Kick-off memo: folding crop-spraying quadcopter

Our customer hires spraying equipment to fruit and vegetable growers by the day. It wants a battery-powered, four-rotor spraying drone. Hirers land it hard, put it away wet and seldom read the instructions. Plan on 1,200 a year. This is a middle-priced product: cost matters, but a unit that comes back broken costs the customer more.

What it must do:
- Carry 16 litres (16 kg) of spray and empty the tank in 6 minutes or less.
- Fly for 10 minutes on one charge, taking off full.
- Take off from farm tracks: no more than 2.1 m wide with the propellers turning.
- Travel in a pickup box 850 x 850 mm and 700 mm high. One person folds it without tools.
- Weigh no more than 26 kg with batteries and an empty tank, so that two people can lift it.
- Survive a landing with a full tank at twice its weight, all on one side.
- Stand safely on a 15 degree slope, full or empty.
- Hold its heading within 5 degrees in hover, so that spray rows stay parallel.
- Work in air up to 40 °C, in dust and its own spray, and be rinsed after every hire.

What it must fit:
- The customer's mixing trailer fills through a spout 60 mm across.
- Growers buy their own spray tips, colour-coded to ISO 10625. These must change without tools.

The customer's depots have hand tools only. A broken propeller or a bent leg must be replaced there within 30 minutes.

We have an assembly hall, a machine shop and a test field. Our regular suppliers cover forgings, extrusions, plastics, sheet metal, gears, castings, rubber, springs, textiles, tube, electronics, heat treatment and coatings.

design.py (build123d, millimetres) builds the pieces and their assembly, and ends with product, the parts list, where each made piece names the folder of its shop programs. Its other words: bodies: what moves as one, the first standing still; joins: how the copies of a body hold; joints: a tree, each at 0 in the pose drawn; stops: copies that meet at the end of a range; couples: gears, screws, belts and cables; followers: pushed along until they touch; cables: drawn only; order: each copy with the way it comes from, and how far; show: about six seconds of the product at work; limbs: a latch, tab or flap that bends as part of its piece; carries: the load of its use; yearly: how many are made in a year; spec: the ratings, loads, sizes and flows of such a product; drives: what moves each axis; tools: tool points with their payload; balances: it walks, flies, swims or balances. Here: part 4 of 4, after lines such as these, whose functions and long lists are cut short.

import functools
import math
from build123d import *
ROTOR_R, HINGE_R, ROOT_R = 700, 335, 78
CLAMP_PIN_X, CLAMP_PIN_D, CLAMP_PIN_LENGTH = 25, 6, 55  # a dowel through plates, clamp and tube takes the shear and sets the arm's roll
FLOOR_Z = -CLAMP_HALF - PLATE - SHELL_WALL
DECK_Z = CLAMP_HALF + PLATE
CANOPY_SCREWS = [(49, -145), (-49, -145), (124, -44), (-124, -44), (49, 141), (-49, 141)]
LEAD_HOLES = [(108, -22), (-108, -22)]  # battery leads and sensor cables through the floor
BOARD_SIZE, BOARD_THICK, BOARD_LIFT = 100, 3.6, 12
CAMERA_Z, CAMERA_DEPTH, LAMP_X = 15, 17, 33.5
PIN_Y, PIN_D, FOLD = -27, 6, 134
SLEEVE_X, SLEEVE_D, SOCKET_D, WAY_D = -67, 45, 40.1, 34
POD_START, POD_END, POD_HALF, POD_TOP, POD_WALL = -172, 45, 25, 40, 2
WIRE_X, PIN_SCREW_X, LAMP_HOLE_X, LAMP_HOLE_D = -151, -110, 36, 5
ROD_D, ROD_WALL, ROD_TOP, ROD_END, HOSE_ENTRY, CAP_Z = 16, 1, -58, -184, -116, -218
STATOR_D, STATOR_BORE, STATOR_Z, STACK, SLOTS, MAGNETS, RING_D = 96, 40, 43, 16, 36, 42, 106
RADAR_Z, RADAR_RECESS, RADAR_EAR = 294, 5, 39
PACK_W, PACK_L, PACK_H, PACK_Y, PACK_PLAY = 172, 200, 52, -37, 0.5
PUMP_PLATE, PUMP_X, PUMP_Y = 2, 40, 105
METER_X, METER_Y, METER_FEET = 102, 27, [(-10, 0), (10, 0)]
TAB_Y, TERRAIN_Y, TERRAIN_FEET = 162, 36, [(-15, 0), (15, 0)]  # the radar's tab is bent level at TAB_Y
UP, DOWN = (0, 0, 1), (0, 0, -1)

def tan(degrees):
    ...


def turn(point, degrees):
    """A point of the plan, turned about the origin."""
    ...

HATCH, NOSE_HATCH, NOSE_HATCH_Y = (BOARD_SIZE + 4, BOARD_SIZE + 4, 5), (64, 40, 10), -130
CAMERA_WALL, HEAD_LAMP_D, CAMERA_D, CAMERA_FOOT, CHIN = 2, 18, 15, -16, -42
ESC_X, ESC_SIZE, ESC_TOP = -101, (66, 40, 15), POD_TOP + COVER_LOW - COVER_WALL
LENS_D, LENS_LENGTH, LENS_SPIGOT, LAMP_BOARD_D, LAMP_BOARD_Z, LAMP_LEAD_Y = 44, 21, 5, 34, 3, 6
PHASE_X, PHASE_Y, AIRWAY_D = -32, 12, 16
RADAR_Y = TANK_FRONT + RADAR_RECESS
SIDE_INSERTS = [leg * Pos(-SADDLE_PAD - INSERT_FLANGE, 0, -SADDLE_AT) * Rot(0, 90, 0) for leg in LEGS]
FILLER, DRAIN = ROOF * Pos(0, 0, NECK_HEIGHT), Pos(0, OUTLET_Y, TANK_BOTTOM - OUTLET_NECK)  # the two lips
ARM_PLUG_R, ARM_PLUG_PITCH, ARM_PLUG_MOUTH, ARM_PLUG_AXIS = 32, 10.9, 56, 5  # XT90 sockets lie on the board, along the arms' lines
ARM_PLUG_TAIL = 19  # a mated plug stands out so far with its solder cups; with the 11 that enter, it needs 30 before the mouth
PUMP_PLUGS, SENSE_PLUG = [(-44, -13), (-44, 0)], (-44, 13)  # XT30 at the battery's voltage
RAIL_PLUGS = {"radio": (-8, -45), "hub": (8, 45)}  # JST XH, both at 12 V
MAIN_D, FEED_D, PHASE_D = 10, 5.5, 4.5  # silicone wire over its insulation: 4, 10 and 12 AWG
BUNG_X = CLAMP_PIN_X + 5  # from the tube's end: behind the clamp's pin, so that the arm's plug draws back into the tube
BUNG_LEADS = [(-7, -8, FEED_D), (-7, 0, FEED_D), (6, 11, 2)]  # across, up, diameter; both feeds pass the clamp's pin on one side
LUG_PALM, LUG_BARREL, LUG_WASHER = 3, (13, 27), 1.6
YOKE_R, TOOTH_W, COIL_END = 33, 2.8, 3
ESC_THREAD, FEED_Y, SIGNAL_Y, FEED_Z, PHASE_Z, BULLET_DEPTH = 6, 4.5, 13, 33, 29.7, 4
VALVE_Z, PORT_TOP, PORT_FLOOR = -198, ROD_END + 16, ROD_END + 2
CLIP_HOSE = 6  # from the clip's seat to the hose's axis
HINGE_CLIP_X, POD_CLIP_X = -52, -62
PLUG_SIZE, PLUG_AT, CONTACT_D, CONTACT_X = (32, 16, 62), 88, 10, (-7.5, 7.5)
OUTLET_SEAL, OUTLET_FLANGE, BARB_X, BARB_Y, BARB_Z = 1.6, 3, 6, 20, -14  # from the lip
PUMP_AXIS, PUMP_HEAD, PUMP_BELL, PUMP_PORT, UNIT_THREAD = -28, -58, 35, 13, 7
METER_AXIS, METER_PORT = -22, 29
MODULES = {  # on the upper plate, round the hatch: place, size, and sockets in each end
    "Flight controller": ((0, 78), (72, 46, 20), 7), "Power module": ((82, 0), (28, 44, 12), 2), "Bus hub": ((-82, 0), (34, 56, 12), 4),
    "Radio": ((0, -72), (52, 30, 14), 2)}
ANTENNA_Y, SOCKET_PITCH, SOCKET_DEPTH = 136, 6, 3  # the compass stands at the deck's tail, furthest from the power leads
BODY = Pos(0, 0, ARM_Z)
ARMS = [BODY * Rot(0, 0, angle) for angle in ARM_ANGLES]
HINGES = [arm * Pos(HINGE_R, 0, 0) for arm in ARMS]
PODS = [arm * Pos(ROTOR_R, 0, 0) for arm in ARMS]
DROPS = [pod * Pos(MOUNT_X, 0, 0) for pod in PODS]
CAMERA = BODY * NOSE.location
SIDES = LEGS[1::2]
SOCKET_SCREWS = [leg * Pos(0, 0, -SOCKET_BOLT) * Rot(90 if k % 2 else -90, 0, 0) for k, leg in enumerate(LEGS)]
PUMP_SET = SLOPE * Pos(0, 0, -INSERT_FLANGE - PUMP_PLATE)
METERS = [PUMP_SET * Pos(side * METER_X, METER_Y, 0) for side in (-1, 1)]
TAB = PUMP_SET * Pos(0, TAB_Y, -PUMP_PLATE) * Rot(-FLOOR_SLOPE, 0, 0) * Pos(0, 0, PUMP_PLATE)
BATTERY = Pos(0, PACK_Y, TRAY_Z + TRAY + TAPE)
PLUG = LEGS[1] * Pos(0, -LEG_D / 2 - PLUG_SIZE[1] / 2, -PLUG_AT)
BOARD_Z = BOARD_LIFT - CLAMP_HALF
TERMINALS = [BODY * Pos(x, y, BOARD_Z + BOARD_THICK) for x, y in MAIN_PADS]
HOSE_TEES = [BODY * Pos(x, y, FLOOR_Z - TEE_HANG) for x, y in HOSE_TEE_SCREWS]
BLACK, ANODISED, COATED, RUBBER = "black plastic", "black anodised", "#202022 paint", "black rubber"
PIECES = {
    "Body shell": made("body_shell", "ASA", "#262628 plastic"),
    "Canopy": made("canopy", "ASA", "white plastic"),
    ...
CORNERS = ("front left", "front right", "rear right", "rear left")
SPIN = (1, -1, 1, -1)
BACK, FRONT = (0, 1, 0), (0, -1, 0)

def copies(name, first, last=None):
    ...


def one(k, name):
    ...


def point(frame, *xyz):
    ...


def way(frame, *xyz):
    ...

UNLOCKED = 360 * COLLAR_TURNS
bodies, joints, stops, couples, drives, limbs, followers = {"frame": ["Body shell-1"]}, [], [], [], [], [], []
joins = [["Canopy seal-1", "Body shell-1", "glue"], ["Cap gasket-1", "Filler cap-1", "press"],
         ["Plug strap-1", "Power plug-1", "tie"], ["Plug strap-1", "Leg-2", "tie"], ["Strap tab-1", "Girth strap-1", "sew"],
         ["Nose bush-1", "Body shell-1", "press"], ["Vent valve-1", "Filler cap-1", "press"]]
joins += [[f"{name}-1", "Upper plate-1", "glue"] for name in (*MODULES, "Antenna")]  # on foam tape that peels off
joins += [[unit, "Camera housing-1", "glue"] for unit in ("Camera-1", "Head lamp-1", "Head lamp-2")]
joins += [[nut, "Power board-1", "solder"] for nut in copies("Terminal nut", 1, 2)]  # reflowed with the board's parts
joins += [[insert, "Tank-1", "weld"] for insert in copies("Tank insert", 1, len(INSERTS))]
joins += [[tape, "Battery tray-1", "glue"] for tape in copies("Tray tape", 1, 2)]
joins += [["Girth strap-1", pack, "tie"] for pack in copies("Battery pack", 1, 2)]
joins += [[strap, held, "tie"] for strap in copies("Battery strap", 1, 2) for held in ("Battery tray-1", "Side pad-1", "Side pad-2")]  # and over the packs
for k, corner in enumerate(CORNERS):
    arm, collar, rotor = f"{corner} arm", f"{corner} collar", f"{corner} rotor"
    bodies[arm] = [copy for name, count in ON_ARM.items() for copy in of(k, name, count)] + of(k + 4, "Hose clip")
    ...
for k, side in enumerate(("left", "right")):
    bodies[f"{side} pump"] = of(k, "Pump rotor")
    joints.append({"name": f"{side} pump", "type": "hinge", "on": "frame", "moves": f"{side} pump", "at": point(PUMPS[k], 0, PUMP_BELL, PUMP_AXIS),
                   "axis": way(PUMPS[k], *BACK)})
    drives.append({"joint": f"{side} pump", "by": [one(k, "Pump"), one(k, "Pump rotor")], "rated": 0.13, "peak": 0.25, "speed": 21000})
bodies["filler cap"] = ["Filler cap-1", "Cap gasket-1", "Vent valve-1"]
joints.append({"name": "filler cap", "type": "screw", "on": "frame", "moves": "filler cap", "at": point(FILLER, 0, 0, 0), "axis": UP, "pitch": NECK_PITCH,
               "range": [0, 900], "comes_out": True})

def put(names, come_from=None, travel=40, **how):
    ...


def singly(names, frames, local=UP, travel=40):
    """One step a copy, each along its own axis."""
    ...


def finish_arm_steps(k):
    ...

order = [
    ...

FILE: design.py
    put(copies("Cable lug", 1, 2), path=[[0, 0, 15], [-20, 0, 0], [0, 0, 60]]), put(copies("Terminal washer", 1, 2), UP, 70), put(copies("Terminal screw", 1, 2), UP, 70),
    put("@right side", way(SIDES[0], *DOWN), 50), put("@left side", way(SIDES[1], *DOWN), 50),
    *singly(copies("Socket bolt", 1, 4), SOCKET_SCREWS), *singly(copies("Socket nut", 1, 4), SOCKET_SCREWS, DOWN, 20),
    put("@tank", DOWN, 420), *singly(copies("Saddle bolt", 1, 4), SIDE_INSERTS, travel=50),
    put("Canopy seal-1", UP), put("Canopy-1", UP, 70), put(copies("Canopy screw", 1, len(CANOPY_SCREWS)), UP),
    *[step for k in range(4) for step in finish_arm_steps(k)],
    put("@battery", FRONT, 260), put(copies("Side pad", 1, 2), FRONT, 260), put(copies("Battery strap", 1, 2), in_place="wound"), put("Battery knob-1", UP, 20),
    put(["Power plug-1", *copies("Plug contact", 1, 2)], FRONT), put("Plug strap-1", in_place="wound")]


# ---- Wiring and hoses. The leads' plugs, their ties and the grommets' membranes are left out
def cable(d, finish, *stretches, bend=5):
    """stretches: (body, frame, corners in that frame). A corner is rounded to bend diameters, or as widely as its legs allow."""
    marks = [(body, Vector(point(frame, *p))) for body, frame, corners in stretches for p in corners]
    legs = [b - a for (_, a), (_, b) in zip(marks, marks[1:])]
    ways = [leg.normalized() for leg in legs]
    halves = [0, *(tan(u.get_angle(v) / 2) for u, v in zip(ways, ways[1:])), 0]
    radii = [leg.length / max(a + b, leg.length / (bend * d)) for leg, a, b in zip(legs, halves, halves[1:])]
    through = [(*marks[0], ways[0])]
    for k, (body, corner) in enumerate(marks[1:-1]):
        reach = halves[k + 1] * min(radii[k:k + 2])
        through += [(body, corner - ways[k] * reach, ways[k]), (body, corner + ways[k + 1] * reach, ways[k + 1])]
    through.append((*marks[-1], ways[-1]))
    apart = [mark for mark, after in zip(through, through[1:]) if (mark[1] - after[1]).length > 0.5] + through[-1:]
    return {"d": d, "finish": finish, "through": [[body, [round(v, 2) for v in p], [round(v, 3) for v in w]] for body, p, w in apart]}


def socket(name, end, n):
    """The floor of a module's socket n, counted from the front, in its left (-1) or right (1) end."""
    (x, y), (length, _, height), sockets = MODULES[name]
    return x + end * (length / 2 - SOCKET_DEPTH), y + SOCKET_PITCH * (n - (sockets - 1) / 2), DECK_Z + height / 2


def into(name, end, n, straight=15):
    x, y, z = socket(name, end, n)
    return [(x + end * straight, y, z), (x, y, z)]


def out_of(*where):
    return into(*where)[::-1]


RED, WHITE, HOSE, WORLD, HOSE_Z = "#b01818 rubber", "#d8d8d8 plastic", "#e4e4e0 plastic", Pos(), -SLEEVE_D / 2 - CLIP_HOSE
BOARD_TOP, ESC_START, ESC_END, OVER_DECK = BOARD_Z + BOARD_THICK, ESC_X - ESC_SIZE[0] / 2, ESC_X + ESC_SIZE[0] / 2, DECK_Z + 10
PILOT, HUB, SWEEP, TIGHT = "Flight controller", "Bus hub", 40, 3.05
LOOM_D, LOOM_Y, LOOM_X, PAIR = 13, -4, (-66, 72), FEED_D / 2 + 0.15
ARM_LEADS = [  # angle at which its loose turns start; y, z in the sleeve; angle in the outer tube; y, z at the pod
    (205, (LOOM_Y, -PAIR), -45, (PAIR, -2)), (155, (LOOM_Y, PAIR), 135, (-PAIR, -2)), (0, (LOOM_Y + 4, 0), 45, (0, 2.6))]


def along_arm(k, n):
    """Lead n from the bung to the pod; two loose turns in the inner tube, plus and minus side by side, give the 42 mm that the fold takes."""
    (start, at_hinge, twist, at_pod), hole, arm = ARM_LEADS[n], BUNG_LEADS[n][:2], f"{CORNERS[k]} arm"
    root = [(ROOT_R + CLAMP_PIN_X - 8, *hole), (ROOT_R + BUNG_X + 14, *hole)]
    turns = [(124 + 16 * step, *turn((14, 0), start + 90 * step)) for step in range(1, 9)]
    return [("frame", ARMS[k], root + turns), ("frame", HINGES[k], [(LOOM_X[0], *at_hinge)]),
            (arm, HINGES[k], [(LOOM_X[1] + 10, *at_hinge)]), (arm, PODS[k], [(WIRE_X - 90, *turn((PAIR, 0), twist)), (WIRE_X - 40, *at_pod)])]


def arm_cables(k):
    arm, runs = f"{CORNERS[k]} arm", []
    front, right = k < 2, 1 if k in (1, 2) else -1
    for n, (side, finish) in enumerate(((1, RUBBER), (-1, RED))):
        y, z = ARM_LEADS[n][-1]
        from_plug = [(ARM_PLUG_MOUTH + x, side * ARM_PLUG_PITCH / 2, BOARD_TOP + ARM_PLUG_AXIS) for x in (0, ARM_PLUG_TAIL + 9)]
        runs.append(cable(FEED_D, finish, ("frame", ARMS[k], from_plug), *along_arm(k, n),
                          (arm, PODS[k], [(WIRE_X, y, z), (WIRE_X, y, FEED_Z), (ESC_START + BULLET_DEPTH, side * FEED_Y, FEED_Z)])))
    plug = out_of(PILOT, right, int(front), 15 + 3 * front)
    runs.append(cable(2, WHITE, ("frame", BODY, [*plug, (plug[1][0], -6 if front else 44, OVER_DECK + 5)]),
                      ("frame", ARMS[k], [(50, 13, OVER_DECK + 3), (50, 13, 13)]), *along_arm(k, 2),
                      (arm, PODS[k], [(WIRE_X - 5, 0, 2.6), (WIRE_X - 5, 0, FEED_Z - 3), (WIRE_X + 3, SIGNAL_Y, FEED_Z), (ESC_START + BULLET_DEPTH, SIGNAL_Y, FEED_Z)]), bend=6))
    runs.append(cable(LOOM_D, "#303032 plastic", ("frame", HINGES[k], [(LOOM_X[0], LOOM_Y, 0)]), (arm, HINGES[k], [(LOOM_X[1], LOOM_Y, 0)])))  # the braided sleeve
    for y in (PHASE_Y + n * (PHASE_D + 0.1) for n in (-1, 0, 1)):
        runs.append(cable(PHASE_D, RUBBER, (arm, PODS[k], [(ESC_END, y, PHASE_Z), (PHASE_X - 0.5, y, PHASE_Z), (PHASE_X + 2, y, STATOR_Z - COIL_END + 0.4)])))
    runs.append(cable(2, RED, (arm, PODS[k], [(ESC_END, -10, PHASE_Z), (-50, -14, 27), (5, -14, 27), (LAMP_HOLE_X - 14, 0, 29.5), (LAMP_HOLE_X, 0, 29.5),
                                              (LAMP_HOLE_X, 0, LAMP_LEAD_Y), (POD_END + LAMP_BOARD_Z, 0, LAMP_LEAD_Y)]), bend=TIGHT))
    past_leg = [(0, -12, 0), (0, -28, 0), (20, -44, -28), (50, -80, -20), (46, -160, 8)] if front else [(0, 12, 0), (0, 24, 0), (23, 42, -2), (23, 98, 2)]
    runs.append(cable(6, HOSE, ("frame", HOSE_TEES[right > 0], [(right * x, y, z) for x, y, z in past_leg]),
                      ("frame", ARMS[k], [(235, 0, HOSE_Z)]),
                      ("frame", HINGES[k], [(HINGE_CLIP_X, 0, HOSE_Z), (HINGE_CLIP_X + 8, 0, HOSE_Z), (-10, 0, -36)]),  # it slides in its clips as the arm folds
                      (arm, HINGES[k], [(85, 0, -34)]),
                      (arm, PODS[k], [(-160, 0, -30), (PIN_SCREW_X, 0, -32), (POD_CLIP_X - 14, 0, HOSE_Z), (POD_CLIP_X + 2, 0, HOSE_Z)]),
                      (arm, DROPS[k], [(-43, 0, HOSE_Z), (-20, 0, -68), (-15, 0, HOSE_ENTRY + 20), (0, 0, HOSE_ENTRY - 19), (0, 0, PORT_FLOOR)]), bend=SWEEP))
    return runs


def riser(lane, top):
    """Eight leads share the left grommet; they go on at several heights between the plates."""
    x, y, _ = Vector(*LEAD_HOLES[1]) + turn((7, 0), 45 * lane)
    return "frame", BODY, [(x, y, FLOOR_Z - 30), (x, y, top)]


def left_side(lane, *start):
    """From under the pump plate, round the tank's side."""
    y = 28 + 4.5 * lane
    return ("frame", PUMP_SET, [*start, (-160, y + 18, -30)]), ("frame", WORLD, [(-176, y + 6, 232), (-175, y, 298), (-150, y, 366), (-110, y - 10, 392)])


def to_hub(lane, n):
    """Up through the hatch to the bus hub."""
    x, y, z = socket(HUB, 1, n)
    return riser(lane, 27 - 3 * lane), ("frame", BODY, [(x + 30, y, 27 - 3 * lane), (x + 30, y, z), (x, y, z)])


def to_pilot(lane, n):
    """Up through the hatch to the flight controller's left end."""
    y, top = 44 - 4 * n, 2 + 3 * n
    return riser(lane, top), ("frame", BODY, [(-40, y, top), (-40, y, OVER_DECK + 4 * n), *into(PILOT, -1, n, 14 + 4 * n)])


# Rails: 44.4 V from the two packs in series; 104 A in hover, 168 A at the motors' rating, 320 A at their peak (10 s). It passes the anti-spark plug (the isolator;
# 200 A, 400 A for 30 s) and 4 AWG leads, whose crimped lugs go through the grommet and are screwed to the power board.
# The packs' protection boards open on a short circuit; the motor feeds have no fuse, so that none can blow in flight. At the hinge a braided sleeve guards them.
# On the board, at 44.4 V: four XT90 sockets (45 A, 90 A peak) and 10 AWG to the speed controllers, 26 / 42 / 80 A each. These feeds end in bullet plugs, which pass
# bung and bush. A controller feeds its stator (three phases, 12 AWG) and its navigation lamp (12 V).
# Three XT30 sockets: the pumps, 1.4 A each behind 5 A fuses, and behind 1 A the power module, which gives the flight controller 5 V,
# and through it the satellite receiver and the flow meters.
# At 12 V, two JST sockets, each with its own converter and a 2 A fuse at its outlet: one for the radio and its camera alone, 0.4 A; one for the bus hub, 0.5 A,
# which feeds the radars and head lamps through a resettable fuse each.
# A white signal lead runs from the flight controller to each speed controller and pump. It counts the meters' pulses for the dose, and turns home when they stop.
# The radio disarms the motors. The leads to the battery, the arms and the phases have one core; all others carry their own return.
# For the compass's sake plus and minus are twisted and tied together, from the packs to the plug, on to the board and into each arm.
cables = [run for k in range(4) for run in arm_cables(k)]
ROUND_LEG = [  # minus, plus: the straight behind the lug, corners, and the straight before the plug; the pair takes half a twist through the grommet
    (11, [(104, -12, -4), (113, -25, -69), (172, -37, -51), (158, -79, -27), (125, -99, -48)], 7),
    (19, [(109, -32, -30), (140, -12, -58), (174, -32, -54), (183, -95, 1), (139, -95, -56)], 7)]
for terminal, finish, pole, (behind, round_leg, before) in zip(TERMINALS, (RUBBER, RED), CONTACT_X, ROUND_LEG):
    cables.append(cable(MAIN_D, finish, ("frame", terminal, [(LUG_BARREL[1] + x, 0, MAIN_D / 2 + 1) for x in (0, behind)]), ("frame", BODY, round_leg),
                        ("frame", PLUG, [(pole, 0, PLUG_SIZE[2] / 2 + z) for z in (before, 0)]), bend=TIGHT))
# Both leads of a pack leave its cells' tabs side by side, so that no current runs along the battery. They are drawn from the corner's front face
PACK_FRONT = BATTERY * Pos(0, -PACK_L / 2, PACK_H)
PACK_LEAD_X, PACK_LINK_X, PACK_LEAD_Z, PACK_LEAD_LEAN = 80, 68, 31, 30
PACK_LEAD, PACK_LINK = (PACK_FRONT * Pos(x, 0, 0) * Rot(0, 0, PACK_LEAD_LEAN) for x in (PACK_LEAD_X, PACK_LINK_X))
UNDER_PLUG = [  # minus, plus: the straight behind the plug, corners, and the straight before the pack
    (31, [(157, -8, -65), (156, -17, -2), (111, -21, -3)], 20), (19, [(169, 5, -72), (166, -28, -7), (100, -34, -14)], 20)]
for side, pole, (behind, corners, before) in zip((-1, 1), CONTACT_X, UNDER_PLUG):  # fine-stranded silicone wire, which loops closely under the plug
    cables.append(cable(MAIN_D, RUBBER, ("frame", PLUG, [(pole, 0, -PLUG_SIZE[2] / 2 - z) for z in (0, behind)]), ("frame", PACK_FRONT, corners),
                        ("frame", PACK_LEAD, [(0, -y, side * PACK_LEAD_Z) for y in (before, 0)]), bend=TIGHT))
cables.append(cable(MAIN_D, RUBBER, ("frame", PACK_LINK, [(0, y * PACK_LEAD_Z, z * PACK_LEAD_Z) for y, z in ((0, -1), (-1, -1), (-1, 1), (0, 1))])))  # joins the packs in series
for k, side in enumerate((-1, 1)):
    inlet, outlet, meter, head = side * (PUMP_X - PUMP_PORT), side * (PUMP_X + PUMP_PORT), side * METER_X, PUMP_Y + PUMP_HEAD
    under_pump = lambda y: [(side * PUMP_X, y, PUMP_AXIS - 22), (side * PUMP_X, y, PUMP_AXIS - 40 - 5 * k), (-100, y - 10, PUMP_AXIS - 40 - 5 * k)]
    cables += [  # each pump feeds the two nozzles of its side, through its own meter
        cable(8, HOSE, ("frame", DRAIN, [(side * BARB_X, BARB_Y + y, BARB_Z) for y in (-6, 16)]), ("frame", PUMP_SET, [(inlet, head - 18, PUMP_AXIS), (inlet, head, PUMP_AXIS)])),
        cable(6, HOSE, ("frame", PUMP_SET, [(outlet, head, PUMP_AXIS), (outlet, METER_Y, METER_AXIS - 2), (meter - side * METER_PORT, METER_Y, METER_AXIS)])),
        cable(6, HOSE, ("frame", METERS[k], [(side * METER_PORT, 0, METER_AXIS), (side * (METER_PORT + 22), 0, METER_AXIS)]),
              ("frame", WORLD, [(side * x, 18, z) for x, z in ((176, 232), (176, 298), (146, 378))]), ("frame", HOSE_TEES[k], [(0, 0, -40), (0, 0, -12)]), bend=SWEEP),
        cable(4, RUBBER, *left_side(2 + k, *under_pump(PUMP_Y + 2 + 6 * k)), riser(k, 19 - 5 * k), ("frame", BODY, [(*PUMP_PLUGS[k], 19 - 5 * k), (*PUMP_PLUGS[k], BOARD_TOP)])),
        cable(2, WHITE, *left_side(4 + k, *under_pump(PUMP_Y + 16 + 4 * k)), *to_pilot(2 + k, 2 + k)),
        cable(3, RUBBER, *left_side(k, (meter, METER_Y, -28), (meter, METER_Y, -58 - 4 * k), (-130, METER_Y + 8 + 5 * k, -58 - 4 * k)), *to_pilot(4 + k, 4 + k))]
cables += [
    cable(3, RUBBER, ("frame", WORLD, [(0, RADAR_Y - 13, RADAR_Z + 48), (0, RADAR_Y - 14, RADAR_Z + 64), (-36, RADAR_Y - 26, RADAR_Z + 52), (-38, RADAR_Y - 31, RADAR_Z + 4),
                                       (-46, RADAR_Y - 24, 248), (-85, -191, 228), (-144, -180, 234), (-178, -140, 266), (-177, -90, 318), (-140, -86, 414),
                                       (-116, -80, 434), (-110, -34, 438)]), *to_hub(6, 0), bend=SWEEP),
    cable(3, RUBBER, ("frame", TAB, [(0, TERRAIN_Y - 23, -9), (0, TERRAIN_Y - 44, -14)]), ("frame", DRAIN, [(0, 50, -26), (0, -30, -28)]),
          ("frame", WORLD, [(20, -90, 172), (0, -154, 205), (-85, -187, 224), (-146, -178, 230), (-182, -138, 264), (-181, -89, 318), (-142, -85, 420), (-113, -82, 438),
                            (-106, -34, 440)]), *to_hub(7, 1), bend=SWEEP),
    cable(3, RUBBER, ("frame", CAMERA, [(0, 1.3, CAMERA_DEPTH - CAMERA_WALL - 8), (0, 1.3, -18)]),
          ("frame", BODY, [(8, NOSE_HATCH_Y - 4, 17), (20, NOSE_HATCH_Y + 12, OVER_DECK), *into("Radio", 1, 0, 20)])),
    *[cable(2, RED, ("frame", CAMERA, [(side * (LAMP_X - 10), 1, 10), (side * 14, 0, 5.5), (side * 1.1, -1.4, 5.5), (side * 1.1, -1.4, -20)]),
            ("frame", BODY, [(2 * side - 10, NOSE_HATCH_Y - 4, 15), (2 * side - 22, NOSE_HATCH_Y + 10, OVER_DECK), (-104 - 4 * n, -44, DECK_Z + 8),
                             *into(HUB, -1, n, 12 + 4 * n)]), bend=TIGHT) for n, side in enumerate((1, -1))],
    *[cable(3, RED, ("frame", BODY, [(*plug, BOARD_TOP), (*plug, top), *corners])) for plug, top, corners in (
        (RAIL_PLUGS["hub"], OVER_DECK - 2, into(HUB, 1, 3)), (SENSE_PLUG, OVER_DECK + 12, into("Power module", -1, 0)),
        (RAIL_PLUGS["radio"], OVER_DECK, [(-48, -47, OVER_DECK), *into("Radio", -1, 1, 25)]))],
    *[cable(3, RUBBER, ("frame", BODY, corners)) for corners in (
        out_of("Power module", -1, 1) + into(PILOT, 1, 2, 23), out_of("Radio", 1, 1, 36) + [(62, 0, OVER_DECK + 6), *into(PILOT, 1, 3, 28)],
        [(21, ANTENNA_Y, DECK_Z + 5), (52, ANTENNA_Y, DECK_Z + 7), *into(PILOT, 1, 6, 19)], out_of(HUB, -1, 3) + [(-108, 44, DECK_Z + 8), *into(PILOT, -1, 6, 40)])]]


def all_four(joint, value):
    return {f"{corner} {joint}": value for corner in CORNERS}


def flying(turns):
    return {**{f"{corner} rotor": 360 * turns * spin for corner, spin in zip(CORNERS, SPIN)}, "left pump": 450 * turns, "right pump": 450 * turns}


show = [{"move": flying(4), "seconds": 2.5, "steady": True},
        {"move": {**all_four("blade 1", 90), **all_four("blade 2", -90), **all_four("collar.turn", UNLOCKED)}, "seconds": 1},
        {"move": all_four("fold", -FOLD), "seconds": 1.2}, {"move": all_four("fold", 0), "seconds": 1.2},
        {"move": {**all_four("blade 1", 0), **all_four("blade 2", 0), **all_four("collar.turn", 0)}, "seconds": 1},
        {"move": flying(8), "seconds": 2, "steady": True}]

product = {
    "name": "Four-rotor crop sprayer, 16 L", "yearly": 1200, "pieces": PIECES, "bodies": bodies, "joins": joins, "joints": joints, "stops": stops, "drives": drives,
    "couples": couples, "limbs": limbs, "followers": followers, "tools": [{"on": "Tank-1", "at": [0, 0, 270], "payload_kg": 16}], "balances": True, "cables": cables, "order": order, "show": show,
    "carries": [{"on": ["Tank-1"], "newtons": 160}],
    "spec": {"grams": 20200,
             "volts": 44.4, "watts": 4600, "run_hours": 0.17,
             "flows": [{"of": "water", "bar": 0.02, "in": point(FILLER, 0, 0, -10), "out": point(DRAIN, BARB_X, BARB_Y - 4, BARB_Z), "bore": 2.5},  # the tank is vented
                       {"of": "water", "bar": 3.5, "in": point(DROPS[0], 0, 0, PORT_TOP - 3), "out": point(DROPS[0], 0, 0, CAP_Z - 21), "bore": 1}],
             "loads": [{"on": one(k, "Propeller hub"), "newtons": 190, "way": UP} for k in range(4)] + [{"in": "Tank-1", "bar": 0.02}]}}
